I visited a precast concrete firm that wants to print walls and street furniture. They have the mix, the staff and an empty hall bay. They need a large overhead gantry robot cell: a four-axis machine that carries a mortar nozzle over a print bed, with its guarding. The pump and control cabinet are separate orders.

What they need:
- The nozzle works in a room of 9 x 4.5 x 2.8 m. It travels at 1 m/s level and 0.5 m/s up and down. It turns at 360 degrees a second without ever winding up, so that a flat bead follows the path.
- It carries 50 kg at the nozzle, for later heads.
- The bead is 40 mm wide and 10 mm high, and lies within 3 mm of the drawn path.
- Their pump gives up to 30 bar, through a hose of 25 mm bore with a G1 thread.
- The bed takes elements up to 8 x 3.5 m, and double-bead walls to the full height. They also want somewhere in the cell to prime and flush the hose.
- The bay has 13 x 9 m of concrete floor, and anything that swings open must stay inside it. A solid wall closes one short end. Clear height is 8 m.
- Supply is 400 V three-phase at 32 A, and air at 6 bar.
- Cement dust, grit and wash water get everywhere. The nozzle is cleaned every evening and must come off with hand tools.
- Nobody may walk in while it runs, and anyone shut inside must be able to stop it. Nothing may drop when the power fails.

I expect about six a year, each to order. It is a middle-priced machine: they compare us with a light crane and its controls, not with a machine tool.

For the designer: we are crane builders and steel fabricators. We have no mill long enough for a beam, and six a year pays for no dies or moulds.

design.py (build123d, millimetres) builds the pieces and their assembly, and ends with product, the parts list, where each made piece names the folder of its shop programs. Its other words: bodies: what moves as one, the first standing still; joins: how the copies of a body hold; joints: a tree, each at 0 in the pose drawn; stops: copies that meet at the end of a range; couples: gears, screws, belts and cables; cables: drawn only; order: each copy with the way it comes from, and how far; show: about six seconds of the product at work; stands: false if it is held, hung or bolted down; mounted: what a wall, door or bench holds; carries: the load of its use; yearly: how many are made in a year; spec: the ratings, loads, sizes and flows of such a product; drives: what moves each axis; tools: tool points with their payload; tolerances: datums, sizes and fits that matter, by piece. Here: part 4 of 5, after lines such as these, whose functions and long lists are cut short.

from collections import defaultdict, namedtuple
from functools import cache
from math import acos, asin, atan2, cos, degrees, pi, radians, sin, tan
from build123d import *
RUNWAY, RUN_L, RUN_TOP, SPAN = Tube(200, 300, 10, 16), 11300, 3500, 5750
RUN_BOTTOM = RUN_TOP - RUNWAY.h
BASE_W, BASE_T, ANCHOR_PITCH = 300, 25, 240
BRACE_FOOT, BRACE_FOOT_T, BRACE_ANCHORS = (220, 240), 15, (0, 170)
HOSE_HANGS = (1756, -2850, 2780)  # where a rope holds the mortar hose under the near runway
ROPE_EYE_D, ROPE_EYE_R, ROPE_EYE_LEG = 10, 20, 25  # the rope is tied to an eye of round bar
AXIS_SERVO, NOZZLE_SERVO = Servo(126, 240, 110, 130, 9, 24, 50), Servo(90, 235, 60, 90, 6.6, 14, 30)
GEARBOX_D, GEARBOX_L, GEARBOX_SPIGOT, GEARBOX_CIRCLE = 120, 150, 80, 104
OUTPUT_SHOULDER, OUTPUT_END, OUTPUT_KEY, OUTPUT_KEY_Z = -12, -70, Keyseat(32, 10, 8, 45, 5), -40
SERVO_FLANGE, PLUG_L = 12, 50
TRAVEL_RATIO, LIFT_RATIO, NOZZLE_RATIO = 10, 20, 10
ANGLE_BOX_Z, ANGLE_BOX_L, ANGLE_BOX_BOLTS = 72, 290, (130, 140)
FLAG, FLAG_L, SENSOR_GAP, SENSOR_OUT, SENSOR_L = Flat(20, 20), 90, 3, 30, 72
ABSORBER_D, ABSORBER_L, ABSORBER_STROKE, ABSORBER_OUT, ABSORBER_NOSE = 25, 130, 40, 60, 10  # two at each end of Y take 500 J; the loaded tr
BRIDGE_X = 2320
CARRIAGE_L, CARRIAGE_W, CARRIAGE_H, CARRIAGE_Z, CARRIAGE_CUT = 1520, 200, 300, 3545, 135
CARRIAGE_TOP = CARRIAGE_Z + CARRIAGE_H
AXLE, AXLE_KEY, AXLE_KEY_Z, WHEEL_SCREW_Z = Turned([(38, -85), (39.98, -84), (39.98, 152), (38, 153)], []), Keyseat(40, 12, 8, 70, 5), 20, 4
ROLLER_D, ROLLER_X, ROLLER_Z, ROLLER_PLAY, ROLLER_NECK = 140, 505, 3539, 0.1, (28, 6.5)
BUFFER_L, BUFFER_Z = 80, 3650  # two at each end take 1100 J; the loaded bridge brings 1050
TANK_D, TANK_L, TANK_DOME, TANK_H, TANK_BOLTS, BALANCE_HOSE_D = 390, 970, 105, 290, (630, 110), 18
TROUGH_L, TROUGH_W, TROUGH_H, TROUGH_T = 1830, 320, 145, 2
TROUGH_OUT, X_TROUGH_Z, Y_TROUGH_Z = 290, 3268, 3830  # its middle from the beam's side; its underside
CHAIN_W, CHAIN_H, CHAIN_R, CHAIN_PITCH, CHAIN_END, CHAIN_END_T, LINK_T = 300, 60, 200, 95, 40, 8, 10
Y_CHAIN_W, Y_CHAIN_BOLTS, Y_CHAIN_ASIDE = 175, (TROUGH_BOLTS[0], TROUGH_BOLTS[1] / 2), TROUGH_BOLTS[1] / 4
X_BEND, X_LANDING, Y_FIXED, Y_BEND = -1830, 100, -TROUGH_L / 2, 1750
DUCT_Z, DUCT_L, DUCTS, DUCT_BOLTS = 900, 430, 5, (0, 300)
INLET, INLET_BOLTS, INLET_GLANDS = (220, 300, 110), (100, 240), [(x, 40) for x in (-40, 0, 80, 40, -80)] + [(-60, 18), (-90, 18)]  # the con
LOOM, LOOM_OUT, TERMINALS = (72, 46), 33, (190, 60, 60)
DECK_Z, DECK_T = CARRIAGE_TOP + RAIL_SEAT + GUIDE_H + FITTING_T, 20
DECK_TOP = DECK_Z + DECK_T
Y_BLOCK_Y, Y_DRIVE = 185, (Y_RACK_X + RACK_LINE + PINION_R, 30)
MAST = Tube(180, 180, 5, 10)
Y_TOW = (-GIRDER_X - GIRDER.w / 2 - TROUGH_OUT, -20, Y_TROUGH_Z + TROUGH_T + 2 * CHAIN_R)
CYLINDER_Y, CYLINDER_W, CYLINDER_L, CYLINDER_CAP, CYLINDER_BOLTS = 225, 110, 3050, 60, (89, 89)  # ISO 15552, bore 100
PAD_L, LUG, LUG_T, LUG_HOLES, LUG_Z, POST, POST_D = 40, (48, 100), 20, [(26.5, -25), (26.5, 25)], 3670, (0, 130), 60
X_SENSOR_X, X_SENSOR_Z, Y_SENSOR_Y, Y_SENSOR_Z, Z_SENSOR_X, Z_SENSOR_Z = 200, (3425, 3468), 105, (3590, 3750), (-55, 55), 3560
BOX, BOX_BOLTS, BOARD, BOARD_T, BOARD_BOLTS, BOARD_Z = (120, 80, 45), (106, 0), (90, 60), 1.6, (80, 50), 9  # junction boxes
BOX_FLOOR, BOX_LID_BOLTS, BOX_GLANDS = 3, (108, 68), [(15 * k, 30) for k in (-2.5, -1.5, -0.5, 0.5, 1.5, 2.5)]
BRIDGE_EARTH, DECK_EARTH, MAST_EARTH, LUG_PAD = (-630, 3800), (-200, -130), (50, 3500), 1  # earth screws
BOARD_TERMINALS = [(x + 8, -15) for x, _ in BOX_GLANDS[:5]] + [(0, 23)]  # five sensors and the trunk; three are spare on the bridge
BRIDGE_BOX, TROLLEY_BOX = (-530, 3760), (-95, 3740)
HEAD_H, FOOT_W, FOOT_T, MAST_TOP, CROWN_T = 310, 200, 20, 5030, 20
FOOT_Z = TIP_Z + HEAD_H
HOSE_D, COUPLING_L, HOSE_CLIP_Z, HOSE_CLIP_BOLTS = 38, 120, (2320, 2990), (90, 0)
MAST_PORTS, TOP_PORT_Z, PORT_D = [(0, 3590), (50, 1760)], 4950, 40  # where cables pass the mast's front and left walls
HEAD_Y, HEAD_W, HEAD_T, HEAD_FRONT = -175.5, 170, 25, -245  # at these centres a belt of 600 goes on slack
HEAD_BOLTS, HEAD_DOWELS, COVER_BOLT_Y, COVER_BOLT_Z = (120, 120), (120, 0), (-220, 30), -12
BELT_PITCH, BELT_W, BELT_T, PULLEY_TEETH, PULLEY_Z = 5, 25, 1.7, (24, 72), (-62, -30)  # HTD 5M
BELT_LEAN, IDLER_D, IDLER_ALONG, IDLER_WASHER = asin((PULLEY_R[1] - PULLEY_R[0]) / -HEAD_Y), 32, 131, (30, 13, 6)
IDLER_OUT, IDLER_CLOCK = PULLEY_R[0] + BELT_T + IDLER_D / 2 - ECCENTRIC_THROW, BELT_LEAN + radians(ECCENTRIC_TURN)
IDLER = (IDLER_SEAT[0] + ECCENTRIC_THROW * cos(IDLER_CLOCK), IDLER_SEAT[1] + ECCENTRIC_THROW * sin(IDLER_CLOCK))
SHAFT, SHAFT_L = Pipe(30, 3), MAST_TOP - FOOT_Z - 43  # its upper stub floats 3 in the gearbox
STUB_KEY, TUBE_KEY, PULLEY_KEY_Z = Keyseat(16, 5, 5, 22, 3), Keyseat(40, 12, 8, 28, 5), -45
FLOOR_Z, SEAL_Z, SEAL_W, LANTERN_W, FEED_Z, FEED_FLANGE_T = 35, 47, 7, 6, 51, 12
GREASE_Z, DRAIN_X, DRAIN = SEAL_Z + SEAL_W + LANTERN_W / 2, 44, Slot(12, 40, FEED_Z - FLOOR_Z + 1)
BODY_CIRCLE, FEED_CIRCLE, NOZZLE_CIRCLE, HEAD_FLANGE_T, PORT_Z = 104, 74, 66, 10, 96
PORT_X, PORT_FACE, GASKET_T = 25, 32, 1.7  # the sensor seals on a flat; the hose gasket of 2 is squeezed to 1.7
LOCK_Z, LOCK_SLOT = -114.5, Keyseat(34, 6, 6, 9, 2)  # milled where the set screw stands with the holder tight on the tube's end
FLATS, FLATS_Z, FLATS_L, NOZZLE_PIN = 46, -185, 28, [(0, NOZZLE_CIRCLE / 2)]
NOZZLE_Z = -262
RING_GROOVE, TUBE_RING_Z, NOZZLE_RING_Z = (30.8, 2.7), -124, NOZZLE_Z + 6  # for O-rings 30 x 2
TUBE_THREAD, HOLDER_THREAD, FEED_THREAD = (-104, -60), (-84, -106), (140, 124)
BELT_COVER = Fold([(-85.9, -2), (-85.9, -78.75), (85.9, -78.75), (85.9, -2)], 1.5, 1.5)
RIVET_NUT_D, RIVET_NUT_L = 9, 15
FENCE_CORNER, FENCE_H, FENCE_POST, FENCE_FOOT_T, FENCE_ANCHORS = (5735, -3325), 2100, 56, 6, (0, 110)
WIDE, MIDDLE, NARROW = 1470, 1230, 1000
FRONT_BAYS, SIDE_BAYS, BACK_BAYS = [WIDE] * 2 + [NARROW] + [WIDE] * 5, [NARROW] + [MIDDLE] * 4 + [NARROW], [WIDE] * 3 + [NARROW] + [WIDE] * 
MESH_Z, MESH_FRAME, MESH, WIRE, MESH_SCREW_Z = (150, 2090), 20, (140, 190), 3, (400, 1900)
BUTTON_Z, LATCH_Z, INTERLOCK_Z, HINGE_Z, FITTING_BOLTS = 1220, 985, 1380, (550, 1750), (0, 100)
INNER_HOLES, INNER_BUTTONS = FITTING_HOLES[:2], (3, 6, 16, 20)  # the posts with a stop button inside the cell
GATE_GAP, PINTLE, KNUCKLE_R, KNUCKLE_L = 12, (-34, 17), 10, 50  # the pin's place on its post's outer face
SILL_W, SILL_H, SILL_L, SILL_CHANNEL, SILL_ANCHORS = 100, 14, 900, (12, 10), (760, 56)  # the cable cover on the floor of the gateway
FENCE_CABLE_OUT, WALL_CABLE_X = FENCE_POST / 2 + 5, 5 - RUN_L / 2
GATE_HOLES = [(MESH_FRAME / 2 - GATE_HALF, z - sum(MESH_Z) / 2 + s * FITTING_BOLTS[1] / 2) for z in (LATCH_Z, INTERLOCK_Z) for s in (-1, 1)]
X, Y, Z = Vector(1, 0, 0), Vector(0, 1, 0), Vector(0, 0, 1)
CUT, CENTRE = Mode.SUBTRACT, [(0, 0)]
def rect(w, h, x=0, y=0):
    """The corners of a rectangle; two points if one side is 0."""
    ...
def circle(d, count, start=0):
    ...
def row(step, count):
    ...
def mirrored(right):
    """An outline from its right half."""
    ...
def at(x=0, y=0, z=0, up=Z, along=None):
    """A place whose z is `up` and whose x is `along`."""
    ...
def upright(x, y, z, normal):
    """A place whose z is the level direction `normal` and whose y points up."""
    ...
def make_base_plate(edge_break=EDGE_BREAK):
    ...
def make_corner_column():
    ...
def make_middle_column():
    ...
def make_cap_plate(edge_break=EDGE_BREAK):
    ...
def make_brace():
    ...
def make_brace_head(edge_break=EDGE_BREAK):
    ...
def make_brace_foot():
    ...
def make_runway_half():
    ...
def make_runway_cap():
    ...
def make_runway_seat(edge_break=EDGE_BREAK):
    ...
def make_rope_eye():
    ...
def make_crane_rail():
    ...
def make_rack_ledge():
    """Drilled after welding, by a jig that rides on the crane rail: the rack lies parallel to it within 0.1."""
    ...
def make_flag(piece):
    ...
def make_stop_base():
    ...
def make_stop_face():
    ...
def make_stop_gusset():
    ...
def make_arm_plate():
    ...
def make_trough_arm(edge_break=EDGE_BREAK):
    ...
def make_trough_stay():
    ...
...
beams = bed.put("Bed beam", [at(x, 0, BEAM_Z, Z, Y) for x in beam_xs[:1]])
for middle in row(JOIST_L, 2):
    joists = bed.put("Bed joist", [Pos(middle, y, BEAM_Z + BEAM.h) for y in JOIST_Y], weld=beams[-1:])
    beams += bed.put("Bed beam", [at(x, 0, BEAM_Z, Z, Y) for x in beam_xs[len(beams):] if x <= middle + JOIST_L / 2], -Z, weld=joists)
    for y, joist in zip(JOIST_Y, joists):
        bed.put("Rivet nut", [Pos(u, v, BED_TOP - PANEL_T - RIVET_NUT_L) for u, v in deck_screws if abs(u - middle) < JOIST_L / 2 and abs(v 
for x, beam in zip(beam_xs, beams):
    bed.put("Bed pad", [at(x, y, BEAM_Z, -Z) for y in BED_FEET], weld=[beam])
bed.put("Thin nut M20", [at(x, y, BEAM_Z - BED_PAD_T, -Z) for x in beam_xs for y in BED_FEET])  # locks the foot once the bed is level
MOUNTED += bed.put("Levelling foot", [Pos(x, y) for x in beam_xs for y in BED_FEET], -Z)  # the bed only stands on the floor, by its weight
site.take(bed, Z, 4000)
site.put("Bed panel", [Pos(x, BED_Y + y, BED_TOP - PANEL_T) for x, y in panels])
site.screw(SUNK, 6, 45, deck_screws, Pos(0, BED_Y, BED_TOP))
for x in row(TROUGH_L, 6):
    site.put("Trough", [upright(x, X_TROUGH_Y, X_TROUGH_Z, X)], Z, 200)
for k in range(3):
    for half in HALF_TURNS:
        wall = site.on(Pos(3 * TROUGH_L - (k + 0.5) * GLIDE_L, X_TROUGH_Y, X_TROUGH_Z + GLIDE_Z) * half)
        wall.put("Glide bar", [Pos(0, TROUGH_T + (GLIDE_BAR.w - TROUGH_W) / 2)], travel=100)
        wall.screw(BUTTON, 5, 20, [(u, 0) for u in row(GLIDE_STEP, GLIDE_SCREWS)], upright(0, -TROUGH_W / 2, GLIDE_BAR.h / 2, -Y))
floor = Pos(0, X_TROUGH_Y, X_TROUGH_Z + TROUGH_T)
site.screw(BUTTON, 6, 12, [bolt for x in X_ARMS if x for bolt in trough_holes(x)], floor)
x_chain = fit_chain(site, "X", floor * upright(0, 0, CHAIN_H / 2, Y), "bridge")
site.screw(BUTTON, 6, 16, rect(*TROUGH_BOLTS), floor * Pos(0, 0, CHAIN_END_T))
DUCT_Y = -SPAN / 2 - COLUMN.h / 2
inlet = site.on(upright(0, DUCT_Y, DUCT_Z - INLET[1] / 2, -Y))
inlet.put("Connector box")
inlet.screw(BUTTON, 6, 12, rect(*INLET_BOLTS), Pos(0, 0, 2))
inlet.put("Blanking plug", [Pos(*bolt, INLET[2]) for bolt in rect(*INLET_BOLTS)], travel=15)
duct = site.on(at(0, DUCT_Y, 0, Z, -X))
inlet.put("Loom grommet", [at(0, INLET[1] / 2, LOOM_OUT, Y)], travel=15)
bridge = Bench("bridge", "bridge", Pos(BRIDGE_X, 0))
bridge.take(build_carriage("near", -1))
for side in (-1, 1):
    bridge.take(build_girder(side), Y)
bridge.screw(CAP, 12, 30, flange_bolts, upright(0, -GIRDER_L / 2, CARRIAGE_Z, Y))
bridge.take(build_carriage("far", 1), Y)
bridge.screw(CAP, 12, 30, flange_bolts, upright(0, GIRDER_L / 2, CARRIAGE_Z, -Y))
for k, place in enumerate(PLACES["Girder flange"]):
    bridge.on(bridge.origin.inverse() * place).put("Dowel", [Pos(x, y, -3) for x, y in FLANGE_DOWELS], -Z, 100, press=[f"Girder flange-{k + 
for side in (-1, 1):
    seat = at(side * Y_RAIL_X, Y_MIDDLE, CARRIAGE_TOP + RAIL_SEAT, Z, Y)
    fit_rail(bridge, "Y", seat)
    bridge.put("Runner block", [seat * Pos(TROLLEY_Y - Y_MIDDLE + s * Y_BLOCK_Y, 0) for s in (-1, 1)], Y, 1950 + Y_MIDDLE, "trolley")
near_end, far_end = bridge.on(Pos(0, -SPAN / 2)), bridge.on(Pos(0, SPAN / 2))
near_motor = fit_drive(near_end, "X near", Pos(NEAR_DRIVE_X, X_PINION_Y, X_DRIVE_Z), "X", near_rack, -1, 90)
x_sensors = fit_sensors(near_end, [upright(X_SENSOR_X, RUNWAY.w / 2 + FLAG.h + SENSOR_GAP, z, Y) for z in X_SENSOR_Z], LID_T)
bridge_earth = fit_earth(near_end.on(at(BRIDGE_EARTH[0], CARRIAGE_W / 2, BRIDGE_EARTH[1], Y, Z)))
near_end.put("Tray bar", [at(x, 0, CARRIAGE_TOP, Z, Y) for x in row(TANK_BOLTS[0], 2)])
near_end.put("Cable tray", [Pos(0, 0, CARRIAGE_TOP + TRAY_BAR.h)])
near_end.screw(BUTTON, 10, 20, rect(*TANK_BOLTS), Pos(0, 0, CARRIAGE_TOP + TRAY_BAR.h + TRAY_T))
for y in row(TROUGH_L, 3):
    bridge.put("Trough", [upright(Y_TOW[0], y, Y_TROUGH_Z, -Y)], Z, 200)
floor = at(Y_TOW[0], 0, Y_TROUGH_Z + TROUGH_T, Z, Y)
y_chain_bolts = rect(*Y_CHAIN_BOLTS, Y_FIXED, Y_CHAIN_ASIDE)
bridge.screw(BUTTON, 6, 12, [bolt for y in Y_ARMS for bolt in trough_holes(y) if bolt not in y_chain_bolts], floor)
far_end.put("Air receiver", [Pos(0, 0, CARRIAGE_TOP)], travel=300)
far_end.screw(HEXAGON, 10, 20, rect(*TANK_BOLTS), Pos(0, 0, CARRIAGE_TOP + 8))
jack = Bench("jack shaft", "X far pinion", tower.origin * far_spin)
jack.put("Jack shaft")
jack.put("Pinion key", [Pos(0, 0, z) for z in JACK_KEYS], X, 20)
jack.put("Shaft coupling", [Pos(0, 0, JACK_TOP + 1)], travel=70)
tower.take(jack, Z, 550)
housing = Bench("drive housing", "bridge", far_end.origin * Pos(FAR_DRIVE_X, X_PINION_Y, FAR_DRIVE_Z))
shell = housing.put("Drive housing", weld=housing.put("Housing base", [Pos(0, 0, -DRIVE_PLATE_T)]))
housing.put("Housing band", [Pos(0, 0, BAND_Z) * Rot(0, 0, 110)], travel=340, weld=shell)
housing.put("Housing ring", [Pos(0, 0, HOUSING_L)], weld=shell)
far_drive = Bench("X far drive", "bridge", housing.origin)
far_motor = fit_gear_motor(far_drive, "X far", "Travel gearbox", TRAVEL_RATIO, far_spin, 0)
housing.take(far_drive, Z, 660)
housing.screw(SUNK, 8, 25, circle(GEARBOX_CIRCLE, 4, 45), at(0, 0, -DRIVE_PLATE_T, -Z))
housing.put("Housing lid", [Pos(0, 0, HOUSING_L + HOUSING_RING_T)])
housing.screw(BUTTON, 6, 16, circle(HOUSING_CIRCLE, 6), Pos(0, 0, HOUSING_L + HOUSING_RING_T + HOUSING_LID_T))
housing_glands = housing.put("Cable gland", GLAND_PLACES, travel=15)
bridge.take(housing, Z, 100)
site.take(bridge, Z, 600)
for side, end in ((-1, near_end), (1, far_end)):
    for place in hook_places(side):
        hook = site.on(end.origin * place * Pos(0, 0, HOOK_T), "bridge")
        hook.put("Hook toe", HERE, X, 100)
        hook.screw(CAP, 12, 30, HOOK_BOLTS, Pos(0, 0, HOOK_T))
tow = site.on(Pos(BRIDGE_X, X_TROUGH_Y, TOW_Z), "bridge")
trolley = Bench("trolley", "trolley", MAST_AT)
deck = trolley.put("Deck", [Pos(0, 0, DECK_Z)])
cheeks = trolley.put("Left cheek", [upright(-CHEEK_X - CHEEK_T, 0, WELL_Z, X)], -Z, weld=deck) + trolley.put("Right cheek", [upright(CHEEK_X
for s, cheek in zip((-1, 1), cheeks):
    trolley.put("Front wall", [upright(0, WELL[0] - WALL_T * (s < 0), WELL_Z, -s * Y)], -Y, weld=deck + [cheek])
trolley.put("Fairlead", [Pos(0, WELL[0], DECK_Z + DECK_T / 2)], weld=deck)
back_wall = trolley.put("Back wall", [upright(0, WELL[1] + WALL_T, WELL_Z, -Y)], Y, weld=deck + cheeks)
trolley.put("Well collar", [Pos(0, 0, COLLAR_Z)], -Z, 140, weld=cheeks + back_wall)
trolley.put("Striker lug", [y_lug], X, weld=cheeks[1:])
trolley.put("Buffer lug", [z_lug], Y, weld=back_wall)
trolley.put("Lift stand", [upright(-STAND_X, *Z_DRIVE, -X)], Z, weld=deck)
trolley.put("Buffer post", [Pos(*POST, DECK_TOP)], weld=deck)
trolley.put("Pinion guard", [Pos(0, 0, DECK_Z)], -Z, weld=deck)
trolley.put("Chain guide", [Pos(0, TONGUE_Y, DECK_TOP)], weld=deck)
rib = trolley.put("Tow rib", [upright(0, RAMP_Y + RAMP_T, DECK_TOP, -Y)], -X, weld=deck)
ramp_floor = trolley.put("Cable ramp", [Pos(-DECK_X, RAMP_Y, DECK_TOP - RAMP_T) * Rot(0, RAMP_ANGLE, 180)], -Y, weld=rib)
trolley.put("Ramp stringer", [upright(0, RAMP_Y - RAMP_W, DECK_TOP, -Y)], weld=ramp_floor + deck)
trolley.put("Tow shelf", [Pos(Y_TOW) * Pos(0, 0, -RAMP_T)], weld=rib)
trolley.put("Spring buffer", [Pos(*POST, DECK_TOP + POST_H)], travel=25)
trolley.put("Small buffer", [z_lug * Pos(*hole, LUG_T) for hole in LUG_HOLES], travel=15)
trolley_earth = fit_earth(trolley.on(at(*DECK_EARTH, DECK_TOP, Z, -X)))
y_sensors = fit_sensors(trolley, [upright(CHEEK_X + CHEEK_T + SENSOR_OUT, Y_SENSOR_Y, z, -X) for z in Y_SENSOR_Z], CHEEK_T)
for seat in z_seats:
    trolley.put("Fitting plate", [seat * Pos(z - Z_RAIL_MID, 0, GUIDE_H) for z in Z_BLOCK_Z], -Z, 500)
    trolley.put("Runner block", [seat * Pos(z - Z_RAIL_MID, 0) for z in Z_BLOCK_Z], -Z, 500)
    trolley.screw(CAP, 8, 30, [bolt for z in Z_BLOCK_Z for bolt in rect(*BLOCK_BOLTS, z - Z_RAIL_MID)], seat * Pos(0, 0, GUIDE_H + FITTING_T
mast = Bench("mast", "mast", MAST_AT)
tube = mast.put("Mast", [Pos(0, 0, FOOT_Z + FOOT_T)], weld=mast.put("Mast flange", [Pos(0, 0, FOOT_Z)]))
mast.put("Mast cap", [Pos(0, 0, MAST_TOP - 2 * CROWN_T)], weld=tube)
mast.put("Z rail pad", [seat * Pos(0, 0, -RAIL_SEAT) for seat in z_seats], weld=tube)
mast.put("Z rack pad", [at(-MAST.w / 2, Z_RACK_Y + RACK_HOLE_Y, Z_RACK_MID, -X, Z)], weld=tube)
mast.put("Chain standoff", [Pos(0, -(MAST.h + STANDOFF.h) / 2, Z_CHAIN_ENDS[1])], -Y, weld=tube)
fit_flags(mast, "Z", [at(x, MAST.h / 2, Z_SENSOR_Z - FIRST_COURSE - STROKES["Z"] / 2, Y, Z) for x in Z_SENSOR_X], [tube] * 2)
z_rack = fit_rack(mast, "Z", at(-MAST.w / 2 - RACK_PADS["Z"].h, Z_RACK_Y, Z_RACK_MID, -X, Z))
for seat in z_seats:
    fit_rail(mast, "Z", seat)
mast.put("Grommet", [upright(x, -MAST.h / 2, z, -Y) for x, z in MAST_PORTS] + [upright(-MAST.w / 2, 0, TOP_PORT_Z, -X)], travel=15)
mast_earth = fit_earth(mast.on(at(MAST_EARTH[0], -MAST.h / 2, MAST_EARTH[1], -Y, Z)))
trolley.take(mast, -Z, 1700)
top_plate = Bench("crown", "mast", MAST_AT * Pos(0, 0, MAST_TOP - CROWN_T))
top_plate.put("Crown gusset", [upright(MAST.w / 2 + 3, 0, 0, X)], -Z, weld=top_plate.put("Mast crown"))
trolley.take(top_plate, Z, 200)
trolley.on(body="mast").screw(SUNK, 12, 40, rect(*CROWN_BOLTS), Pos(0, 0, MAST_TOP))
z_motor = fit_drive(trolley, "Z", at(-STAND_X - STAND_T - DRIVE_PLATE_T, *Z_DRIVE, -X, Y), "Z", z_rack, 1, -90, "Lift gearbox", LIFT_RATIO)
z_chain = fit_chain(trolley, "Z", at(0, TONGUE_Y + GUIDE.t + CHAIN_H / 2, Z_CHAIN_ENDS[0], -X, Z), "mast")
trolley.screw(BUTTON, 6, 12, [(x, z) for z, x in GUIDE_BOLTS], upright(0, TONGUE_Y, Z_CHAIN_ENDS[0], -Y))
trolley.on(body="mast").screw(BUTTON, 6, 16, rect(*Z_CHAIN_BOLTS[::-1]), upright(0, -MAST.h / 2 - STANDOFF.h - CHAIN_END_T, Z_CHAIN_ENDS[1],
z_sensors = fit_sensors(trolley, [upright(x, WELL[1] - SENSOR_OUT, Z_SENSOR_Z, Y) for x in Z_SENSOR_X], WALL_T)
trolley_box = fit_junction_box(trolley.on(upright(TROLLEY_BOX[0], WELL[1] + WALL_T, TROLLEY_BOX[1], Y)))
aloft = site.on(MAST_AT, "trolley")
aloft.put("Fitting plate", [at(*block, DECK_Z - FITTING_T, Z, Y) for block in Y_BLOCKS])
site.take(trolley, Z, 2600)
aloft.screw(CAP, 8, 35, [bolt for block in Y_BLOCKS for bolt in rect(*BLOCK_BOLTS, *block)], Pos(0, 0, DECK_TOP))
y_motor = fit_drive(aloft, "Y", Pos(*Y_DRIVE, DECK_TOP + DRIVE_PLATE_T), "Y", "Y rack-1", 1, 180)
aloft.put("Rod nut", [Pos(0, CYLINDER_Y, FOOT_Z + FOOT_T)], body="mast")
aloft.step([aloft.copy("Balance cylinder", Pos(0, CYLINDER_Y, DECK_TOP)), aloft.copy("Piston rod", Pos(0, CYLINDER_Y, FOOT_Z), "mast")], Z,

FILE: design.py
aloft.screw_on_washer(CAP, 35, rect(*CYLINDER_BOLTS), at(0, CYLINDER_Y, DECK_Z, -Z))
on_bridge = site.on(bridge.origin, "bridge")
y_chain = fit_chain(on_bridge, "Y", floor * upright(Y_FIXED, Y_CHAIN_ASIDE, CHAIN_H / 2, -Y), "trolley")
on_bridge.screw(BUTTON, 6, 16, y_chain_bolts, floor * Pos(0, 0, CHAIN_END_T))
aloft.screw(BUTTON, 6, 16, rect(*Y_CHAIN_BOLTS[::-1], -Y_CHAIN_ASIDE), Pos(Y_TOW) * Pos(0, 0, CHAIN_END_T))
bridge_box = fit_junction_box(on_bridge.on(upright(BRIDGE_BOX[0], (CARRIAGE_W - SPAN) / 2, BRIDGE_BOX[1], Y)))

# ---- Print head
spindle = Bench("spindle", "nozzle", MAST_AT * Pos(0, HEAD_Y, FOOT_Z))
turning_tube = spindle.put("Turning tube")
sleeve = spindle.put("Wear sleeve", press=turning_tube)
for z in (10, -5):
    _, inner = spindle.step([spindle.copy("Nozzle bearing outer ring", Pos(0, 0, z), "mast"), spindle.copy("Nozzle bearing inner ring", Pos(0, 0, z))], -Z, 165)
    JOINS.append([inner, *turning_tube, "press"])
spindle.put("Pulley spacer", HERE, -Z, 135)
spindle.put("Tube key", [Pos(0, 0, PULLEY_KEY_Z)], X, 20)
spindle.put("O-ring", [Pos(0, 0, TUBE_RING_Z)], -Z, 15)
head = Bench("head", "mast", MAST_AT * Pos(0, 0, FOOT_Z))
head_plate = head.put("Head plate")
head.put("Dowel", [Pos(x, y, -18) for x, y in rect(*HEAD_DOWELS)], press=head_plate)
head.step([head.copy("Shaft bearing outer ring", Pos(0, 0, -15)), head.copy("Shaft bearing inner ring", Pos(0, 0, -15), "nozzle shaft")], Z, 30)
swivel = head.on(Pos(0, HEAD_Y))
swivel.take(spindle, Z, 145)
swivel.put("Bearing body", travel=80)
swivel.screw(CAP, 6, 25, circle(BODY_CIRCLE, 6), Pos(0, 0, HEAD_FLANGE_T))
swivel.put("V-ring", [Pos(0, 0, FLOOR_Z)], body="nozzle", press=sleeve)
swivel.put("Seal retainer")
feed = Bench("feed tube", "mast", swivel.origin)
feed_tube = feed.put("Feed tube")
feed.put("Lip seal", [Pos(0, 0, SEAL_Z + SEAL_W + LANTERN_W)], -Z, 30, press=feed_tube)
feed.put("Lantern ring", [Pos(0, 0, GREASE_Z)], -Z, 30)
feed.put("Lip seal", [Pos(0, 0, SEAL_Z)], -Z, 30, press=feed_tube)
feed.put("Grease nipple", [NIPPLE], travel=15)
swivel.take(feed, Z, 30)
swivel.screw(CAP, 6, 25, circle(FEED_CIRCLE, 4, 45), Pos(0, 0, FEED_Z + FEED_FLANGE_T))
swivel.put("Pressure sensor", [at(PORT_X, 0, PORT_Z, X)], travel=20)
swivel.put("Hose gasket", [Pos(0, 0, FEED_THREAD[0] + GASKET_T / 2 - 1)], travel=10)
swivel.put("Hose coupling", [Pos(0, 0, FEED_THREAD[0] + GASKET_T)], travel=20)
foot = site.on(head.origin, "mast")
foot.take(head, -Z, 300)
foot.screw(CAP, 12, 45, rect(*HEAD_BOLTS), at(0, 0, -HEAD_T, -Z))
shaft = Bench("nozzle shaft", "nozzle shaft", head.origin)
stub_places = [Location(), at(0, 0, SHAFT_L + 20, -Z)]
pipe = shaft.put("Nozzle shaft", [Pos(0, 0, 10)])
for place in stub_places:
    shaft.on(place).put("Shaft stub", HERE, -Z, weld=pipe)
shaft.put("Stub key", [place * Pos(0, 0, PULLEY_KEY_Z) for place in stub_places], X, 15)
foot.take(shaft, Z, 3700)
hinge("nozzle shaft", "mast", head.origin)
foot.put("Shaft spacer", HERE, -Z, body="nozzle shaft")  # the end screw clamps pulley, spacer and bearing, so the head comes off without a puller
foot.put("Small pulley", [Pos(0, 0, PULLEY_Z[0])], -Z, body="nozzle shaft")
foot.put("Pulley washer", [at(0, 0, PULLEY_Z[0], -Z)], body="nozzle shaft")
foot.on(body="nozzle shaft").screw(CAP, 5, 12, CENTRE, at(0, 0, PULLEY_Z[0] - 2, -Z))
nose = foot.on(Pos(0, HEAD_Y), "nozzle")
nose.put("Large pulley", [Pos(0, 0, PULLEY_Z[0])], -Z, 110)
nose.put("Pulley nut", HERE, -Z, 80)
foot.step([foot.copy("Toothed belt", Pos(0, 0, sum(PULLEY_Z) / 2))], "wound", 0)
idler = Pos(*IDLER, -HEAD_T) * Rot(0, 0, degrees(IDLER_CLOCK))
foot.step([foot.copy("Idler stud", idler), foot.copy("Idler", idler, "idler")], -Z, 80)
foot.put("Idler washer", [Pos(IDLER)], travel=20)
foot.put("Nut M12", [Pos(*IDLER, IDLER_WASHER[2])], travel=20)
hinge("idler", "mast", head.origin * idler)
cover = Bench("belt cover", "mast", head.origin * upright(0, 0, 0, -Y))
cover.put("Belt cover end", [Pos(0, 0, -FOOT_W / 2), Pos(0, 0, -HEAD_FRONT - BELT_COVER.t)], Y, 100, weld=cover.put("Belt cover"))  # TIG
foot.take(cover, -Z, 140)
for s in (-1, 1):
    foot.screw(BUTTON, 5, 12, [(s * y, COVER_BOLT_Z) for y in COVER_BOLT_Y], upright(s * (BELT_COVER.line[-1][0] + BELT_COVER.t / 2), 0, 0, s * X))
holder = Bench("nozzle holder", "nozzle", nose.origin)
holder.put("Nozzle pin", [Pos(*NOZZLE_PIN[0], NOZZLE_Z - 6)], -Z, 20, press=holder.put("Nozzle holder"))
nose.take(holder, -Z, 60)
nose.screw(GRUB, 6, 10, [(0, LOCK_Z)], at(25, 0, 0, X))
tip = Bench("nozzle tip", "nozzle", nose.origin)
tip.put("Nozzle")
tip.put("O-ring", [Pos(0, 0, NOZZLE_RING_Z)], travel=15)
nose.take(tip, -Z, 30)
nose.screw(CAP, 6, 20, circle(NOZZLE_CIRCLE, 6), at(0, 0, NOZZLE_Z - HEAD_FLANGE_T, -Z))
for z in HOSE_CLIP_Z:
    clip = site.on(MAST_AT * upright(0, -MAST.h / 2, z, -Y), "mast")
    clip.put("Hose clip")
    clip.screw(BUTTON, 5, 12, rect(*HOSE_CLIP_BOLTS), Pos(0, 0, 2))

# ---- Nozzle drive on the mast's crown
crown = site.on(MAST_AT * Pos(0, 0, MAST_TOP), "mast")
_, output, sun = crown.step([crown.copy("Angle gearbox", Location()), crown.copy("Angle gearbox output", Location(), "nozzle shaft"), crown.copy("Angle gearbox input", ANGLE_INPUT, "C rotor")], Z, 80)
crown.screw(CAP, 8, 30, rect(*ANGLE_BOX_BOLTS), Pos(0, 0, SERVO_FLANGE))
c_motor = fit_servo(crown.on(ANGLE_INPUT), "Nozzle servo", NOZZLE_SERVO, "C rotor", ("stator", "encoder"))
BELT_RATIO = PULLEY_TEETH[1] / PULLEY_TEETH[0]
COUPLES += [{"follows": "nozzle shaft", "drive": "C", "ratio": BELT_RATIO, "between": ["Small pulley-1", "Large pulley-1"], "belt": "Toothed belt-1"},
            {"follows": "C rotor", "drive": "nozzle shaft", "ratio": NOZZLE_RATIO, "between": [sun, output], "unit": True}]

# ---- Fence on three sides, the hall's wall being the fourth; the narrow front bay is the gate, which opens outward
corner = Vector(FENCE_CORNER)
posts, bays = [at(*corner)], []
for start, way, out, widths in ((corner, -X, -Y, FRONT_BAYS), (corner, Y, X, SIDE_BAYS), (corner + Y * sum(SIDE_BAYS), -X, Y, BACK_BAYS)):
    for k, width in enumerate(widths, 1):
        end = start + way * sum(widths[:k])
        posts.append(at(*end, Z, Z.cross(out)))
        bays.append((width, upright(*(end - way * width / 2 + Z * sum(MESH_Z) / 2), out)))
posts[0] *= Rot(0, 0, 90)
MOUNTED += site.put("Fence post", posts)
site.anchor("Fence anchor", [tuple((post * Pos(hole)).position)[:2] for post in posts for hole in rect(*FENCE_ANCHORS)], FENCE_FOOT_T)
_, gate_place = bays.pop(FRONT_BAYS.index(NARROW))
sill = site.on(Pos(gate_place.position.X, FENCE_CORNER[1] - FENCE_CABLE_OUT))
MOUNTED += sill.put("Cable cover")
sill.anchor("Fence anchor", rect(*SILL_ANCHORS), FENCE_FOOT_T)
for width, place in bays:
    site.put({WIDE: "Wide panel", MIDDLE: "Middle panel", NARROW: "Narrow panel"}[width], [place])
    for s in (-1, 1):
        site.on(place).screw(CAP, 6, 25, [(z - sum(MESH_Z) / 2, 0) for z in MESH_SCREW_Z], at(s * ((width - FENCE_POST) / 2 - MESH_FRAME + 1), 0, 0, -s * X))


def fit_on_fence(piece, place, body="frame"):
    site.on(place, body).put(piece)
    site.on(place, body).screw(BUTTON, 6, 12, rect(*FITTING_BOLTS), Pos(0, 0, 4))


for z in HINGE_Z:
    fit_on_fence("Gate hinge", posts[2] * upright(0, -FENCE_POST / 2, z, -Y))
ORDER.append({"put": [site.copy("Gate", gate_place, "gate")], "path": [[0, 0, KNUCKLE_L + 20], [-GATE_GAP / 2, 0, 0], [0, -300, 0]]})
for piece, post, z in (("Stop button", 0, BUTTON_Z), ("Gate interlock", 3, INTERLOCK_Z), ("Gate striker", 3, LATCH_Z)):
    fit_on_fence(piece, posts[post] * upright(0, -FENCE_POST / 2, z, -Y))
for post in INNER_BUTTONS:
    fit_on_fence("Stop button", posts[post] * upright(0, FENCE_POST / 2, BUTTON_Z, Y))
for piece, z in (("Gate lock", LATCH_Z), ("Interlock target", INTERLOCK_Z)):
    fit_on_fence(piece, gate_place * Pos(GATE_HOLES[0][0], z - sum(MESH_Z) / 2, MESH_FRAME / 2 + WIRE), "gate")
hinge("gate", "frame", posts[2] * Pos(PINTLE[0], -FENCE_POST / 2 - PINTLE[1], HINGE_Z[0]))
JOINTS[-1] |= {"range": [0, 90], "lifts_off": True, "holds_by": ["Gate lock-1", "Gate striker-1"]}
fence_earth = fit_earth(site.on(posts[4] * at(0, FENCE_POST / 2, MESH_SCREW_Z[0], Y, -X)), 6)


# ======== Cables and hoses

Station = namedtuple("Station", "body point way across abreast")  # a loom passes it so many cables abreast
POWER, ENCODER, SIGNAL, LEAD, SAFETY = (12, "#d9541e plastic"), (9, "#2f8f5b plastic"), (8, "grey plastic"), (5, "black plastic"), (6, "yellow plastic")
AIR, BALANCE, EARTH, MORTAR, ROPE = (10, "#2a62c8 plastic"), (BALANCE_HOSE_D, "#2a62c8 plastic"), (6, "green plastic"), (HOSE_D, "black rubber"), (8, "grey plastic")
CABLES, LANE, FLAT = [], 13, 14


def stations(body, origin, *passes):
    """Each pass: point and direction about the origin, and for a loom its sideways direction and how many lie abreast."""
    return [Station(body, (origin * Pos(point)).position, turn(origin, Vector(way).normalized()), turn(origin, Vector(loom[0])) if loom else None, loom[1] if loom else 1)
            for point, way, *loom in passes]


def lane(loom, k, count):
    """The way of one cable in a loom."""
    result = []
    for body, point, way, across, abreast in loom:
        up, abreast = way.cross(across).normalized(), min(abreast, count)
        shift = up.cross(way) * row(LANE, abreast)[k % abreast] + up * row(LANE, -(-count // abreast))[k // abreast]
        result.append(Station(body, point + shift, way, None, 1))
    return result


def cable(kind, *legs):
    CABLES.append({"d": kind[0], "finish": kind[1], "through": [[s.body, [round(v, 1) for v in s.point], listed(s.way)] for leg in legs for s in leg]})


def body_of(copy):
    return next(body for body, copies in BODIES.items() if copy in copies)


def into_plug(copy):
    return stations(body_of(copy), place_of(copy), ((0, 0, PLUG_L), -Z))


def into_gland(box, k):
    x, z = BOX_GLANDS[k]
    return stations(body_of(box), place_of(box), ((x, -BOX[1] / 2 - 20, z), Y), ((x, 3 - BOX[1] / 2, z), Y), ((*BOARD_TERMINALS[k], BOARD_Z + 8), (0, 1, -0.5 if k == 5 else -1.8)))


def out_of_sensor(copy):
    return stations(body_of(copy), place_of(copy), ((0, 0, SENSOR_L), Z))


def into_inlet(k):
    return stations("frame", inlet.origin, *[((INLET_GLANDS[k][0], y, INLET_GLANDS[k][1]), Y) for y in (-250, -TERMINALS[1] / 2)])


def into_lug(copy, side):
    return stations(body_of(copy), place_of(copy), ((22, 3 * side, 4), -X))


def backwards(leg):
    return [s._replace(way=-s.way) for s in reversed(leg)]


def through_chain(axis, place, fixed, bow, towed):
    pins = CHAINS[axis].pins
    links = [((a + b) / 2, (b - a).normalized(), Z, FLAT) for a, b in zip(pins, pins[1:])]
    bent = [link for before, link, after in zip(links, links[1:], links[2:]) if before[1].dot(after[1]) < 0.999]
    return stations(fixed, place, links[1]) + stations(bow, place, *bent) + stations(towed, place, links[-1])

# ---- Trunk: connector box, duct, X chain, and up to the tray on the near carriage
NEAR_END, FAR_END, ON_DECK, TRAY_Z = near_end.origin, far_end.origin, MAST_AT * Pos(0, 0, DECK_TOP), CARRIAGE_TOP + 24
trunk = (stations("frame", Pos(0, DUCT_Y - LOOM_OUT), ((0, 0, DUCT_Z - (INLET[1] - TERMINALS[1]) / 2), Z, X, 5), ((0, 0, DUCT_Z + DUCTS * DUCT_L - 10), Z, X, 5),
                  ((120, -140, 3150), (6, -7, 2), (7, 6, 0), 5))
         + stations("frame", Pos(0, X_TROUGH_Y, X_TROUGH_Z), ((220, 0, -35), Z, Y, 5), ((120, 0, 38), -X, Y, 5))
         + through_chain("X", x_chain, "frame", "bridge", "bridge")
         + stations("bridge", NEAR_END, ((320, -330, 3560), (3, 4, 9), Y, 5), ((380, -140, 3850), (0, 1, 1), (-1, 1, -1), 5), ((200, 0, TRAY_Z + 14), -X, -Y, 5)))
tray = stations("bridge", NEAR_END, ((0, 0, TRAY_Z), -X, -Y, FLAT), ((-430, 0, TRAY_Z), -X, -Y, FLAT))
for k, (kind, plug) in enumerate(zip((POWER, ENCODER), near_motor["plugs"])):
    cable(kind, lane(trunk, k, FLAT), stations("bridge", place_of(plug), ((0, -60, PLUG_L + 60), Y)), into_plug(plug))
cable(SIGNAL, lane(trunk + tray, 2, FLAT), stations("bridge", NEAR_END, ((-490, 110, TRAY_Z), (1, 3, 0)), ((-460, 185, 3800), -Z), ((-460, 185, 3698), -Z), ((-476, 157, 3666), (-3, -5, 0))), into_gland(bridge_box, 5))
for k, sensor in enumerate(x_sensors):
    cable(LEAD, out_of_sensor(sensor), stations("bridge", NEAR_END, ((X_SENSOR_X, 268 - 20 * k, 3500), Z), *[((x, 274 - 6 * k, 3540), -X) for x in (160, -400)], ((-550 + 15 * k, 240, 3625), (-1, -2, 1))), into_gland(bridge_box, k))

# ---- Along the Y trough to the far drive and the air receiver
IN_TROUGH = Pos(BRIDGE_X + Y_TOW[0], 0, Y_TROUGH_Z + TROUGH_T + 11)
beside_chain = stations("bridge", IN_TROUGH, ((115, -2740, 26), Y, -X, FLAT), ((115, -2500, 0), Y, -X, FLAT), ((115, 2600, 0), Y, -X, FLAT))
for k, (kind, plug) in enumerate(zip((POWER, ENCODER), far_motor["plugs"])):
    behind = stations("bridge", FAR_END, ((-570, -100, TRAY_Z), Y, -X, 2), ((-560, 70, TRAY_Z - 4), Y, -X, 2),
                      ((-420, 160, TRAY_Z - 100), X, Y, 2), ((300, 125, TRAY_Z - 100), X, Y, 2), ((560, 340, TRAY_Z - 80), (3, 1, 1), Y, 2))
    gland = stations("bridge", place_of(housing_glands[k]), ((0, -400, 75), Y), ((0, -50, 75), Y), ((0, 0, 25), -Z), ((0, 0, -10), -Z), ((0, -50, -62), -Y))
    cable(kind, lane(trunk + tray, 3 + k, FLAT), lane(beside_chain, k, 3), lane(behind, k, 2), gland, into_plug(plug))
TANK_PORT = FAR_END * Pos(-TANK_L / 2 - TANK_DOME, 0, CARRIAGE_TOP + TANK_H)
cable(AIR, lane(trunk + tray, 5, FLAT), lane(beside_chain, 2, 3), stations("bridge", TANK_PORT, ((-65, -30, -70), (0, 1, 2)), ((-25, 0, 0), X)))
regulated = stations("bridge", TANK_PORT, ((-17, -15, 0), -Y)) + stations("bridge", IN_TROUGH, ((70, 2400, 0), -Y), ((70, -1400, 0), -Y), ((110, -1560, 18), -Y), ((45, -1625, 18), -X), ((-20, -1560, 18), Y))

# ---- Y chain and the ramp down to the trolley
ON_TROLLEY = 9
approach = stations("bridge", IN_TROUGH, ((-Y_CHAIN_ASIDE, -2740, 26), Y, -X, FLAT), ((-Y_CHAIN_ASIDE, -2500, 0), Y, -X, FLAT))
to_trolley = (stations("bridge", IN_TROUGH, ((-Y_CHAIN_ASIDE, -1390, 0), Y, -X, FLAT)) + [s._replace(across=-X) for s in through_chain("Y", y_chain, "bridge", "trolley", "trolley")]
              + stations("trolley", ON_DECK, ((-670, -150, 290), (2, -1, -2), (-1, -2, 0), FLAT)))
ramp = stations("trolley", ON_DECK, ((-400, -150, 70), (2, 0, -1), -Y, FLAT))


def to_deck(k, loom, start=None):
    return ((start or lane(trunk + tray, 5 + k, FLAT)) + lane(approach, k, ON_TROLLEY) if k else regulated) + lane(loom, k, ON_TROLLEY)


under_lift = stations("trolley", ON_DECK, ((-240, -63, 48), Y, X, 3), ((-240, 60, 14), Y, X, 3), ((-240, 130, 14), Y, X, 3))
over_back = stations("trolley", ON_DECK, ((-150, 285, 16), Y, X, 2), ((-130, 330, -50), -Z, X, 2), ((-110, 270, -330), -Y, X, 2))
cable(BALANCE, to_deck(0, to_trolley + ramp), stations("trolley", ON_DECK, ((-265, -63, 54), (1, 1, 0))), lane(under_lift[1:], 2, 3),
      stations("trolley", ON_DECK, *[((x, CYLINDER_Y, CYLINDER_CAP / 2), X) for x in (-155, 5 - CYLINDER_W / 2)]))
cable(SIGNAL, to_deck(1, to_trolley + ramp), lane(under_lift, 0, 3), lane(over_back, 0, 2), into_gland(trolley_box, 5))
across_deck = stations("trolley", ON_DECK, ((-105, -330, 8), -Y, X, 2), ((-105, -520, 8), -Y, X, 2), ((0, -600, 8), X, Y, 2), ((105, -520, 8), Y, -X, 2), ((105, -370, 8), Y, -X, 2), ((210, -262, 14), X, Y, 2),
                       ((Y_DRIVE[0], -150, 220), Z, X, 2), ((Y_DRIVE[0], -150, 400), Z, X, 2), ((Y_DRIVE[0], -100, 455), Y, X, 2))  # round the slot
to_mast = stations("trolley", ON_DECK, ((-180, -340, 24), (1, -2, 0), -X, 4), ((-85, -540, 30), (1, -4, 1), -X, 4), ((-20, -620, 140), (1, 0, 4), -X, 4)) + through_chain("Z", z_chain, "trolley", "trolley", "mast")
in_port, low_port = (stations("mast", MAST_AT, ((x, -MAST.h / 2 + 2, z), way, -X, 2)) for (x, z), way in zip(MAST_PORTS, (Y, -Y)))
# Outside the mast these keep inside the lift stand and over the pinion, which pass them at the foot of the stroke
up_mast = stations("mast", MAST_AT, ((-10, -35, MAST_PORTS[0][1] + 70), Z, -X, 2), ((-35, -35, TOP_PORT_Z - 400), Z, -X, 2), ((-32, 0, TOP_PORT_Z - 60), Z, -Y, 2),
                   ((2 - MAST.w / 2, 0, TOP_PORT_Z), -X, -Y, 2), ((-127, 0, TOP_PORT_Z + 39), Z, -Y, 2), ((-127, 50, MAST_TOP + 9), Y, Z, 2), ((-150, 125, MAST_TOP + 70), (-1, 1, 1), (1, 0, 1), 2))
for k, kind in enumerate((POWER, ENCODER)):
    z_plug, c_plug = z_motor["plugs"][k], c_motor["plugs"][k]
    behind_lift = stations("trolley", ON_DECK * Pos(-LANE * k, 0), ((-272, -63, 56), Y), ((-272, 60, 14), Y), ((-272, 200, 24), Y))
    for plug, way in ((z_plug, to_deck(2 + k, to_trolley + ramp) + behind_lift), (c_plug, to_deck(6 + k, to_trolley + ramp) + lane(to_mast, k + 1, 4) + lane(in_port, k, 3) + lane(up_mast, k, 2))):
        cable(kind, way, stations(body_of(plug), place_of(plug), ((0, 85, -60), Z), ((0, 85, PLUG_L), Z), ((0, 42, PLUG_L + 43), -Y)), into_plug(plug))
    cable(kind, to_deck(4 + k, to_trolley + ramp), lane(across_deck, k, 2), into_plug(y_motor["plugs"][k]))
cable(LEAD, backwards(lane(under_lift, 1, 3) + lane(over_back, 1, 2) + into_gland(trolley_box, 4)), lane(to_mast, 3, 4), lane(in_port, 2, 3),
      stations("mast", MAST_AT, ((30, -45, MAST_PORTS[0][1] - 70), -Z), ((MAST_PORTS[1][0], -45, MAST_PORTS[1][1] + 50), -Z)), low_port,
      stations("mast", place_of("Pressure sensor-1"), ((0, 60, 95), -Y), ((0, 0, 60), -Z)))
for k in range(2):
    cable(LEAD, out_of_sensor(y_sensors[k]), stations("trolley", place_of(y_sensors[k]), ((-8 * k, 40, SENSOR_L + 22), Y)),
          stations("trolley", ON_DECK * Pos(-8 * k, 0), ((108, 115, 0), Z), ((85, 165, 35), Y), ((85, 280, 15), Y), ((60, 320, -50), -Z), ((-40, 280, -320), (-1, -2, 0))), into_gland(trolley_box, k))
    cable(LEAD, out_of_sensor(z_sensors[k]), stations("trolley", MAST_AT, ((-75 + 60 * k, 225 + 30 * k, Z_SENSOR_Z + 35), (-2 * k, 0, 1))), into_gland(trolley_box, 3 - k))

# ---- Earth: bearings and paint don't conduct, so a wire goes from link to link
cable(EARTH, lane(trunk + tray, FLAT - 1, FLAT), stations("bridge", NEAR_END, ((BRIDGE_EARTH[0], 82, TRAY_Z + 6), Y), ((BRIDGE_EARTH[0], 108, TRAY_Z - 20), -Z)), into_lug(bridge_earth, 1))
cable(EARTH, to_deck(ON_TROLLEY - 1, to_trolley + ramp, backwards(stations("bridge", NEAR_END, ((BRIDGE_EARTH[0] - 30, 108, TRAY_Z - 8), X)) + into_lug(bridge_earth, -1))), into_lug(trolley_earth, -1))
cable(EARTH, backwards(into_lug(trolley_earth, 1)), stations("trolley", ON_DECK, ((-260, -190, 22), -Y)), lane(to_mast, 0, 4), into_lug(mast_earth, 0))
cable(EARTH, backwards(into_inlet(2)), stations("frame", place_of(fence_earth), ((120, 0, 30), (-3, 0, -1))), into_lug(fence_earth, 0))

# ---- Stop buttons and gate interlock, along the foot of the fence; the corner button's cable crosses the gateway on the floor, under its cover
to_floor = [(NARROW / 2 + 250, MESH_Z[0] + 14), (NARROW / 2 + 40, FENCE_FOOT_T + 4), (SILL_L / 2 + 20, FENCE_FOOT_T + 4), (SILL_L / 2 - 10, SILL_CHANNEL[1] / 2)]
under_gate = stations("frame", sill.origin, *[((x, 0, z), -X) for x, z in mirrored(to_floor)])
for k, (copy, x, crossing) in enumerate((("Gate interlock-1", -102, []), ("Stop button-1", -32, under_gate))):
    leaves = stations("frame", place_of(copy), ((x, -36, 25), -Y), ((x, MESH_Z[0] + 80 - place_of(copy).position.Z, 8), -Y))
    along = stations("frame", Pos(0, FENCE_CORNER[1] - FENCE_CABLE_OUT, MESH_Z[0] + 6 + 8 * k), ((leaves[0].point.X - 100, 0, 0), -X), ((280, 0, 0), -X), ((120, 30, -40), (-1, 1, 0)))
    cable(SAFETY, leaves, along[:1], crossing, along[1:], into_inlet(k))
for k, place in enumerate(PLACES["Stop button"][1:3], 3):
    leaves, s = stations("frame", place, ((-32, -36, 25), -Y), ((-32, MESH_Z[0] + 80 - BUTTON_Z, 8), -Y)), 1 if place.position.X > 0 else -1
    cable(SAFETY, leaves, stations("frame", Pos(0, FENCE_CORNER[1] + FENCE_CABLE_OUT, MESH_Z[0] + 6), *[((x, 0, 0), -s * X) for x in (leaves[0].point.X - 100 * s, 280 * s)]), into_inlet(k))
# Those from the back fence go round by the hall's wall, to which they are clipped, and pass below the others
front_y, back_y = FENCE_CORNER[1] + FENCE_CABLE_OUT, FENCE_CORNER[1] + sum(SIDE_BAYS) - FENCE_CABLE_OUT
for k, place in enumerate(PLACES["Stop button"][3:], 5):
    leaves = stations("frame", place, ((-32, -36, 25), -Y), ((-32, MESH_Z[0] + 80 - BUTTON_Z, 8), -Y))
    by_wall = [((leaves[0].point.X - 100, back_y, 0), -X), ((WALL_CABLE_X + 150, back_y, 0), -X), ((WALL_CABLE_X, back_y - 150, 0), -Y),
               ((WALL_CABLE_X, front_y + 150, 0), -Y), ((WALL_CABLE_X + 150, front_y, 0), X), ((-280, front_y, 0), X)]
    cable(SAFETY, leaves, stations("frame", Pos(0, 0, MESH_Z[0] + 8 * k - 50), *by_wall), into_inlet(k))

# ---- Mortar hose, from the pump outside the fence, through a rope sling under the runway, to two clips on the mast. Its bow rises with the mast through the slot in the trolley.
# For each print it is paid out by hand at the pump, to the length that this needs. Its spare length there is left out
HOSE_BOW, ON_MAST = 145, -(MAST.h + HOSE_D) / 2 - 3
hose_bow = [((0, ON_MAST - HOSE_BOW + y, HOSE_CLIP_Z[1] + 15 + z), (0, z, -y)) for y, z in circle(2 * HOSE_BOW, 8)[2::-1]]
cable(MORTAR, stations("frame", Location(), ((600, -3480, HOSE_D / 2), X), ((1400, -3480, HOSE_D / 2), X), ((1745, -3480, 500), Z), ((1700, -3480, 1250), (-1, 0, 12)),
                       ((1655, -3380, 2060), (0, 1, 3)), (HOSE_HANGS, (1, 3, 0))),
      stations("bridge", bridge.origin, ((-320, -2000, 2530), (1, 6, -1))),
      stations("trolley", MAST_AT, ((-10, -740, 2980), (0, 2, 1))),
      stations("mast", MAST_AT, *hose_bow, ((0, ON_MAST, HOSE_CLIP_Z[0] - 30), -Z), ((0, HEAD_Y, FOOT_Z + FEED_THREAD[0] + GASKET_T + COUPLING_L), -Z)))
round_eye = [((0, y, z), (0, -z, y)) for y, z in circle(ROPE_EYE_D + ROPE[0], 4)[:3]]
cable(ROPE, stations("frame", Pos(*HOSE_HANGS[:2], RUN_BOTTOM - ROPE_EYE_LEG - ROPE_EYE_R), ((0, 0, -50), Z), *round_eye, ((0, 0, -50), -Z)),
      stations("frame", Pos(HOSE_HANGS), ((0, 0, HOSE_D / 2), -Z)))


if __name__ == "__main__":
    assembly = Compound(children=[
        *[place * make_base_plate() for place in PLACES["Base plate"]],  # Base plate
        *[place * make_corner_column() for place in PLACES["Corner column"]],  # Corner column
        *[place * make_cap_plate() for place in PLACES["Cap plate"]],  # Cap plate
        *[place * make_brace_foot() for place in PLACES["Brace foot"]],  # Brace foot
        *[place * make_brace() for place in PLACES["Brace"]],  # Brace
        *[place * make_brace_head() for place in PLACES["Brace head"]],  # Brace head
        *[place * make_screw("ISO4762", 8, 20) for place in PLACES["Cap screw M8x20"]],  # Cap screw M8x20
        *[place * make_anchor(20, BASE_T) for place in PLACES["Frame anchor"]],  # Frame anchor
        *[place * make_anchor(16, BRACE_FOOT_T) for place in PLACES["Brace anchor"]],  # Brace anchor
        *[place * make_middle_column() for place in PLACES["Middle column"]],  # Middle column
        *[place * make_runway_half() for place in PLACES["Runway half"]],  # Runway half
        *[place * make_runway_cap() for place in PLACES["Runway cap"]],  # Runway cap
        *[place * make_crane_rail() for place in PLACES["Crane rail"]],  # Crane rail
        *[place * make_rack_ledge() for place in PLACES["Rack ledge"]],  # Rack ledge
        *[place * make_runway_seat() for place in PLACES["Runway seat"]],  # Runway seat
        *[place * make_rope_eye() for place in PLACES["Rope eye"]],  # Rope eye
        *[place * make_arm_plate() for place in PLACES["Arm plate"]],  # Arm plate
        *[place * make_trough_arm() for place in PLACES["Trough arm"]],  # Trough arm
        *[place * make_trough_stay() for place in PLACES["Trough stay"]],  # Trough stay
        *[place * make_flag("Sensor flag") for place in PLACES["Sensor flag"]],  # Sensor flag
        *[place * make_flag("Slow flag") for place in PLACES["Slow flag"]],  # Slow flag
        *[place * make_rack("X") for place in PLACES["X rack"]],  # X rack
        *[place * make_screw("ISO4762", 8, 35) for place in PLACES["Cap screw M8x35"]],  # Cap screw M8x35
        *[place * make_screw("ROD", 20, 115) for place in PLACES["Levelling stud M20x115"]],  # Levelling stud M20x115
        *[place * make_nut("thin M20") for place in PLACES["Thin nut M20"]],  # Thin nut M20
        *[place * make_nut("flange M20") for place in PLACES["Flange nut"]],  # Flange nut
        *[place * make_stop_base() for place in PLACES["Stop base"]],  # Stop base
        *[place * make_stop_face() for place in PLACES["Stop face"]],  # Stop face
        *[place * make_stop_gusset() for place in PLACES["Stop gusset"]],  # Stop gusset
        *[place * make_screw("ISO4017", 10, 25) for place in PLACES["Hexagon bolt M10x25"]],  # Hexagon bolt M10x25
        *[place * make_bed_beam() for place in PLACES["Bed beam"]],  # Bed beam
        *[place * make_bed_joist() for place in PLACES["Bed joist"]],  # Bed joist
        *[place * make_ring(RIVET_NUT_D, 6, RIVET_NUT_L) for place in PLACES["Rivet nut"]],  # Rivet nut
        *[place * make_bed_pad() for place in PLACES["Bed pad"]],  # Bed pad
        *[place * make_levelling_foot() for place in PLACES["Levelling foot"]],  # Levelling foot
        *[place * make_bed_panel() for place in PLACES["Bed panel"]],  # Bed panel
        *[place * make_screw("ISO10642", 6, 45) for place in PLACES["Countersunk screw M6x45"]],  # Countersunk screw M6x45
        *[place * make_trough() for place in PLACES["Trough"]],  # Trough
        *[place * make_glide_bar() for place in PLACES["Glide bar"]],  # Glide bar
        *[place * make_screw("ISO7380", 5, 20) for place in PLACES["Button screw M5x20"]],  # Button screw M5x20
        *[place * make_screw("ISO7380", 6, 12) for place in PLACES["Button screw M6x12"]],  # Button screw M6x12
        *[place * make_energy_chain("X", False) for place in PLACES["X chain"]],  # X chain
        *[place * make_energy_chain("X", True) for place in PLACES["X chain moving end"]],  # X chain moving end
        *[place * make_screw("ISO7380", 6, 16) for place in PLACES["Button screw M6x16"]],  # Button screw M6x16
        *[place * make_connector_box() for place in PLACES["Connector box"]],  # Connector box
        *[place * make_blanking_plug() for place in PLACES["Blanking plug"]],  # Blanking plug
        *[place * make_duct() for place in PLACES["Duct"]],  # Duct
        *[place * make_duct_grommet() for place in PLACES["Duct grommet"]],  # Duct grommet
        *[place * make_loom_grommet() for place in PLACES["Loom grommet"]],  # Loom grommet
        *[place * make_duct_lid() for place in PLACES["Duct lid"]],  # Duct lid
        *[place * make_screw("TAPPING", 4.2, 9.5) for place in PLACES["Tapping screw 4.2x9.5"]],  # Tapping screw 4.2x9.5
        *[place * make_inner_side() for place in PLACES["Inner side"]],  # Inner side
        *[place * make_carriage_bottom() for place in PLACES["Carriage bottom"]],  # Carriage bottom
        *[place * make_carriage_top() for place in PLACES["Carriage top"]],  # Carriage top
        *[place * make_carriage_end() for place in PLACES["Carriage end"]],  # Carriage end
        *[place * make_outer_side() for place in PLACES["Outer side"]],  # Outer side
        *[place * make_roller_bracket() for place in PLACES["Roller bracket"]],  # Roller bracket
        *[place * make_bracket_front() for place in PLACES["Bracket front"]],  # Bracket front
        *[place * make_roller_slide() for place in PLACES["Roller slide"]],  # Roller slide
        *[place * make_screw("ISO4762", 10, 20) for place in PLACES["Cap screw M10x20"]],  # Cap screw M10x20
        *[place * make_hook_hanger() for place in PLACES["Hook hanger"]],  # Hook hanger
        *[place * make_hook_toe() for place in PLACES["Hook toe"]],  # Hook toe
        *[place * make_drive_hanger() for place in PLACES["Drive hanger"]],  # Drive hanger
        *[place * make_drive_shelf() for place in PLACES["Drive shelf"]],  # Drive shelf
        *[place * make_sensor_plate() for place in PLACES["Sensor plate"]],  # Sensor plate
        *[place * make_tow_arm() for place in PLACES["Tow arm"]],  # Tow arm
        *[place * make_flange_bearing() for place in PLACES["Flange bearing"]],  # Flange bearing
        *[place * make_bearing_insert() for place in PLACES["Bearing insert"]],  # Bearing insert
        *[place * make_screw("ISO4017", 14, 45) for place in PLACES["Hexagon bolt M14x45"]],  # Hexagon bolt M14x45
        *[place * make_nut("locking M14") for place in PLACES["Lock nut M14"]],  # Lock nut M14
        *[place * make_wheel() for place in PLACES["Wheel"]],  # Wheel
        *[place * make_axle() for place in PLACES["Axle"]],  # Axle

        *[place * make_key(AXLE_KEY) for place in PLACES["Wheel key"]],  # Wheel key
        *[place * make_screw("ISO4026", 10, 16) for place in PLACES["Set screw M10x16"]],  # Set screw M10x16
        *[place * make_screw("ISO4026", 8, 8) for place in PLACES["Set screw M8x8"]],  # Set screw M8x8
        *[place * make_wheel_cover() for place in PLACES["Wheel cover"]],  # Wheel cover
        *[place * make_screw("ISO7380", 5, 12) for place in PLACES["Button screw M5x12"]],  # Button screw M5x12
        *[place * make_buffer(80, 36, BUFFER_L, 12, 20) for place in PLACES["Bridge buffer"]],  # Bridge buffer
        *[place * make_nut("M20") for place in PLACES["Nut M20"]],  # Nut M20
        *[place * make_roller_stud(20, 43, 6.5, 26, ROLLER_NECK) for place in PLACES["Guide roller stud"]],  # Guide roller stud
        *[place * make_roller(ROLLER_D, 20, 6.5, 26) for place in PLACES["Guide roller"]],  # Guide roller
        *[place * make_girder() for place in PLACES["Girder"]],  # Girder
        *[place * make_girder_flange() for place in PLACES["Girder flange"]],  # Girder flange
        *[place * make_rail_pad("Y") for place in PLACES["Y rail pad"]],  # Y rail pad
        *[place * make_rail_bed("Y") for place in PLACES["Y rail bed"]],  # Y rail bed
        *[place * make_rail("Y") for place in PLACES["Y rail"]],  # Y rail
        *[place * make_screw("ISO4762", 8, 25) for place in PLACES["Cap screw M8x25"]],  # Cap screw M8x25
        *[place * make_runner_block() for place in PLACES["Runner block"]],  # Runner block
        *[place * make_rack_pad("Y") for place in PLACES["Y rack pad"]],  # Y rack pad
        *[place * make_lug(ABSORBER_D) for place in PLACES["Absorber lug"]],  # Absorber lug
        *[place * make_shock_absorber() for place in PLACES["Shock absorber"]],  # Shock absorber
        *[place * make_nut("thin M25") for place in PLACES["Absorber nut"]],  # Absorber nut
        *[place * make_rack("Y") for place in PLACES["Y rack"]],  # Y rack
        *[place * make_screw("ISO4762", 12, 30) for place in PLACES["Cap screw M12x30"]],  # Cap screw M12x30
        *[place * make_tower_web() for place in PLACES["Tower web"]],  # Tower web
        *[place * make_tower_foot() for place in PLACES["Tower foot"]],  # Tower foot
        *[place * make_tower_top() for place in PLACES["Tower top"]],  # Tower top
        *[place * make_gearbox() for place in PLACES["Travel gearbox"]],  # Travel gearbox
        *[place * make_gearbox_output() for place in PLACES["Travel gearbox output"]],  # Travel gearbox output
        *[place * make_gearbox_input(AXIS_SERVO, GEARBOX_L - 39) for place in PLACES["Travel gearbox input"]],  # Travel gearbox input
        *[place * make_key(OUTPUT_KEY) for place in PLACES["Pinion key"]],  # Pinion key
        *[place * make_servo(AXIS_SERVO) for place in PLACES["Axis servo"]],  # Axis servo
        *[place * make_servo_inside(AXIS_SERVO, 0) for place in PLACES["Axis servo stator"]],  # Axis servo stator
        *[place * make_servo_inside(AXIS_SERVO, 1) for place in PLACES["Axis servo brake"]],  # Axis servo brake
        *[place * make_servo_inside(AXIS_SERVO, 2) for place in PLACES["Axis servo encoder"]],  # Axis servo encoder
        *[place * make_servo_rotor(AXIS_SERVO, True) for place in PLACES["Axis servo rotor"]],  # Axis servo rotor
        *[place * make_servo_plug() for place in PLACES["Servo plug"]],  # Servo plug
        *[place * make_drive_plate() for place in PLACES["Drive plate"]],  # Drive plate
        *[place * make_screw("ISO10642", 8, 25) for place in PLACES["Countersunk screw M8x25"]],  # Countersunk screw M8x25
        *[place * make_pinion() for place in PLACES["Pinion"]],  # Pinion
        *[place * make_pinion_washer() for place in PLACES["Pinion washer"]],  # Pinion washer
        *[place * make_screw("ISO4017", 12, 25) for place in PLACES["Hexagon bolt M12x25"]],  # Hexagon bolt M12x25
        *[place * make_ring(20, 10.5, 2) for place in PLACES["Washer M10"]],  # Washer M10
        *[place * make_screw("ISO4762", 10, 30) for place in PLACES["Cap screw M10x30"]],  # Cap screw M10x30
        *[place * make_limit_sensor() for place in PLACES["Limit sensor"]],  # Limit sensor
        *[place * make_nut("thin M18") for place in PLACES["Sensor nut"]],  # Sensor nut
        *[place * make_earth_lug() for place in PLACES["Earth lug"]],  # Earth lug
        *[place * make_tray_bar() for place in PLACES["Tray bar"]],  # Tray bar
        *[place * make_cable_tray() for place in PLACES["Cable tray"]],  # Cable tray
        *[place * make_screw("ISO7380", 10, 20) for place in PLACES["Button screw M10x20"]],  # Button screw M10x20
        *[place * make_air_receiver() for place in PLACES["Air receiver"]],  # Air receiver
        *[place * make_screw("ISO4017", 10, 20) for place in PLACES["Hexagon bolt M10x20"]],  # Hexagon bolt M10x20
        *[place * make_screw("ISO4017", 14, 30) for place in PLACES["Hexagon bolt M14x30"]],  # Hexagon bolt M14x30
        *[place * make_jack_shaft() for place in PLACES["Jack shaft"]],  # Jack shaft
        *[place * make_coupling() for place in PLACES["Shaft coupling"]],  # Shaft coupling
        *[place * make_housing_base() for place in PLACES["Housing base"]],  # Housing base
        *[place * make_drive_housing() for place in PLACES["Drive housing"]],  # Drive housing
        *[place * make_housing_band() for place in PLACES["Housing band"]],  # Housing band
        *[place * make_housing_ring() for place in PLACES["Housing ring"]],  # Housing ring
        *[place * make_housing_lid() for place in PLACES["Housing lid"]],  # Housing lid
        *[place * make_cable_gland() for place in PLACES["Cable gland"]],  # Cable gland
        *[place * make_screw("ISO4017", 10, 30) for place in PLACES["Hexagon bolt M10x30"]],  # Hexagon bolt M10x30
        *[place * make_tow_block() for place in PLACES["Tow block"]],  # Tow block
        *[place * make_deck() for place in PLACES["Deck"]],  # Deck
        *[place * make_cheek(False) for place in PLACES["Left cheek"]],  # Left cheek
        *[place * make_cheek(True) for place in PLACES["Right cheek"]],  # Right cheek
        *[place * make_front_wall() for place in PLACES["Front wall"]],  # Front wall
        *[place * make_back_wall() for place in PLACES["Back wall"]],  # Back wall
        *[place * make_fairlead() for place in PLACES["Fairlead"]],  # Fairlead
        *[place * make_well_collar() for place in PLACES["Well collar"]],  # Well collar
        *[place * make_lug(0) for place in PLACES["Striker lug"]],  # Striker lug
        *[place * make_lug(8) for place in PLACES["Buffer lug"]],  # Buffer lug
        *[place * make_lift_stand() for place in PLACES["Lift stand"]],  # Lift stand
        *[place * make_buffer_post() for place in PLACES["Buffer post"]],  # Buffer post
        *[place * make_pinion_guard() for place in PLACES["Pinion guard"]],  # Pinion guard
        *[place * make_chain_guide() for place in PLACES["Chain guide"]],  # Chain guide
        *[place * make_tow_rib() for place in PLACES["Tow rib"]],  # Tow rib
        *[place * make_cable_ramp() for place in PLACES["Cable ramp"]],  # Cable ramp
        *[place * make_ramp_stringer() for place in PLACES["Ramp stringer"]],  # Ramp stringer
        *[place * make_tow_shelf() for place in PLACES["Tow shelf"]],  # Tow shelf
        *[place * make_spring_buffer() for place in PLACES["Spring buffer"]],  # Spring buffer
        *[place * make_buffer(40, 36, PAD_L, 8, 9) for place in PLACES["Small buffer"]],  # Small buffer
        *[place * make_fitting_plate() for place in PLACES["Fitting plate"]],  # Fitting plate
        *[place * make_screw("ISO4762", 8, 30) for place in PLACES["Cap screw M8x30"]],  # Cap screw M8x30
        *[place * make_mast_flange() for place in PLACES["Mast flange"]],  # Mast flange
        *[place * make_mast() for place in PLACES["Mast"]],  # Mast
        *[place * make_mast_cap() for place in PLACES["Mast cap"]],  # Mast cap
        *[place * make_rail_pad("Z") for place in PLACES["Z rail pad"]],  # Z rail pad
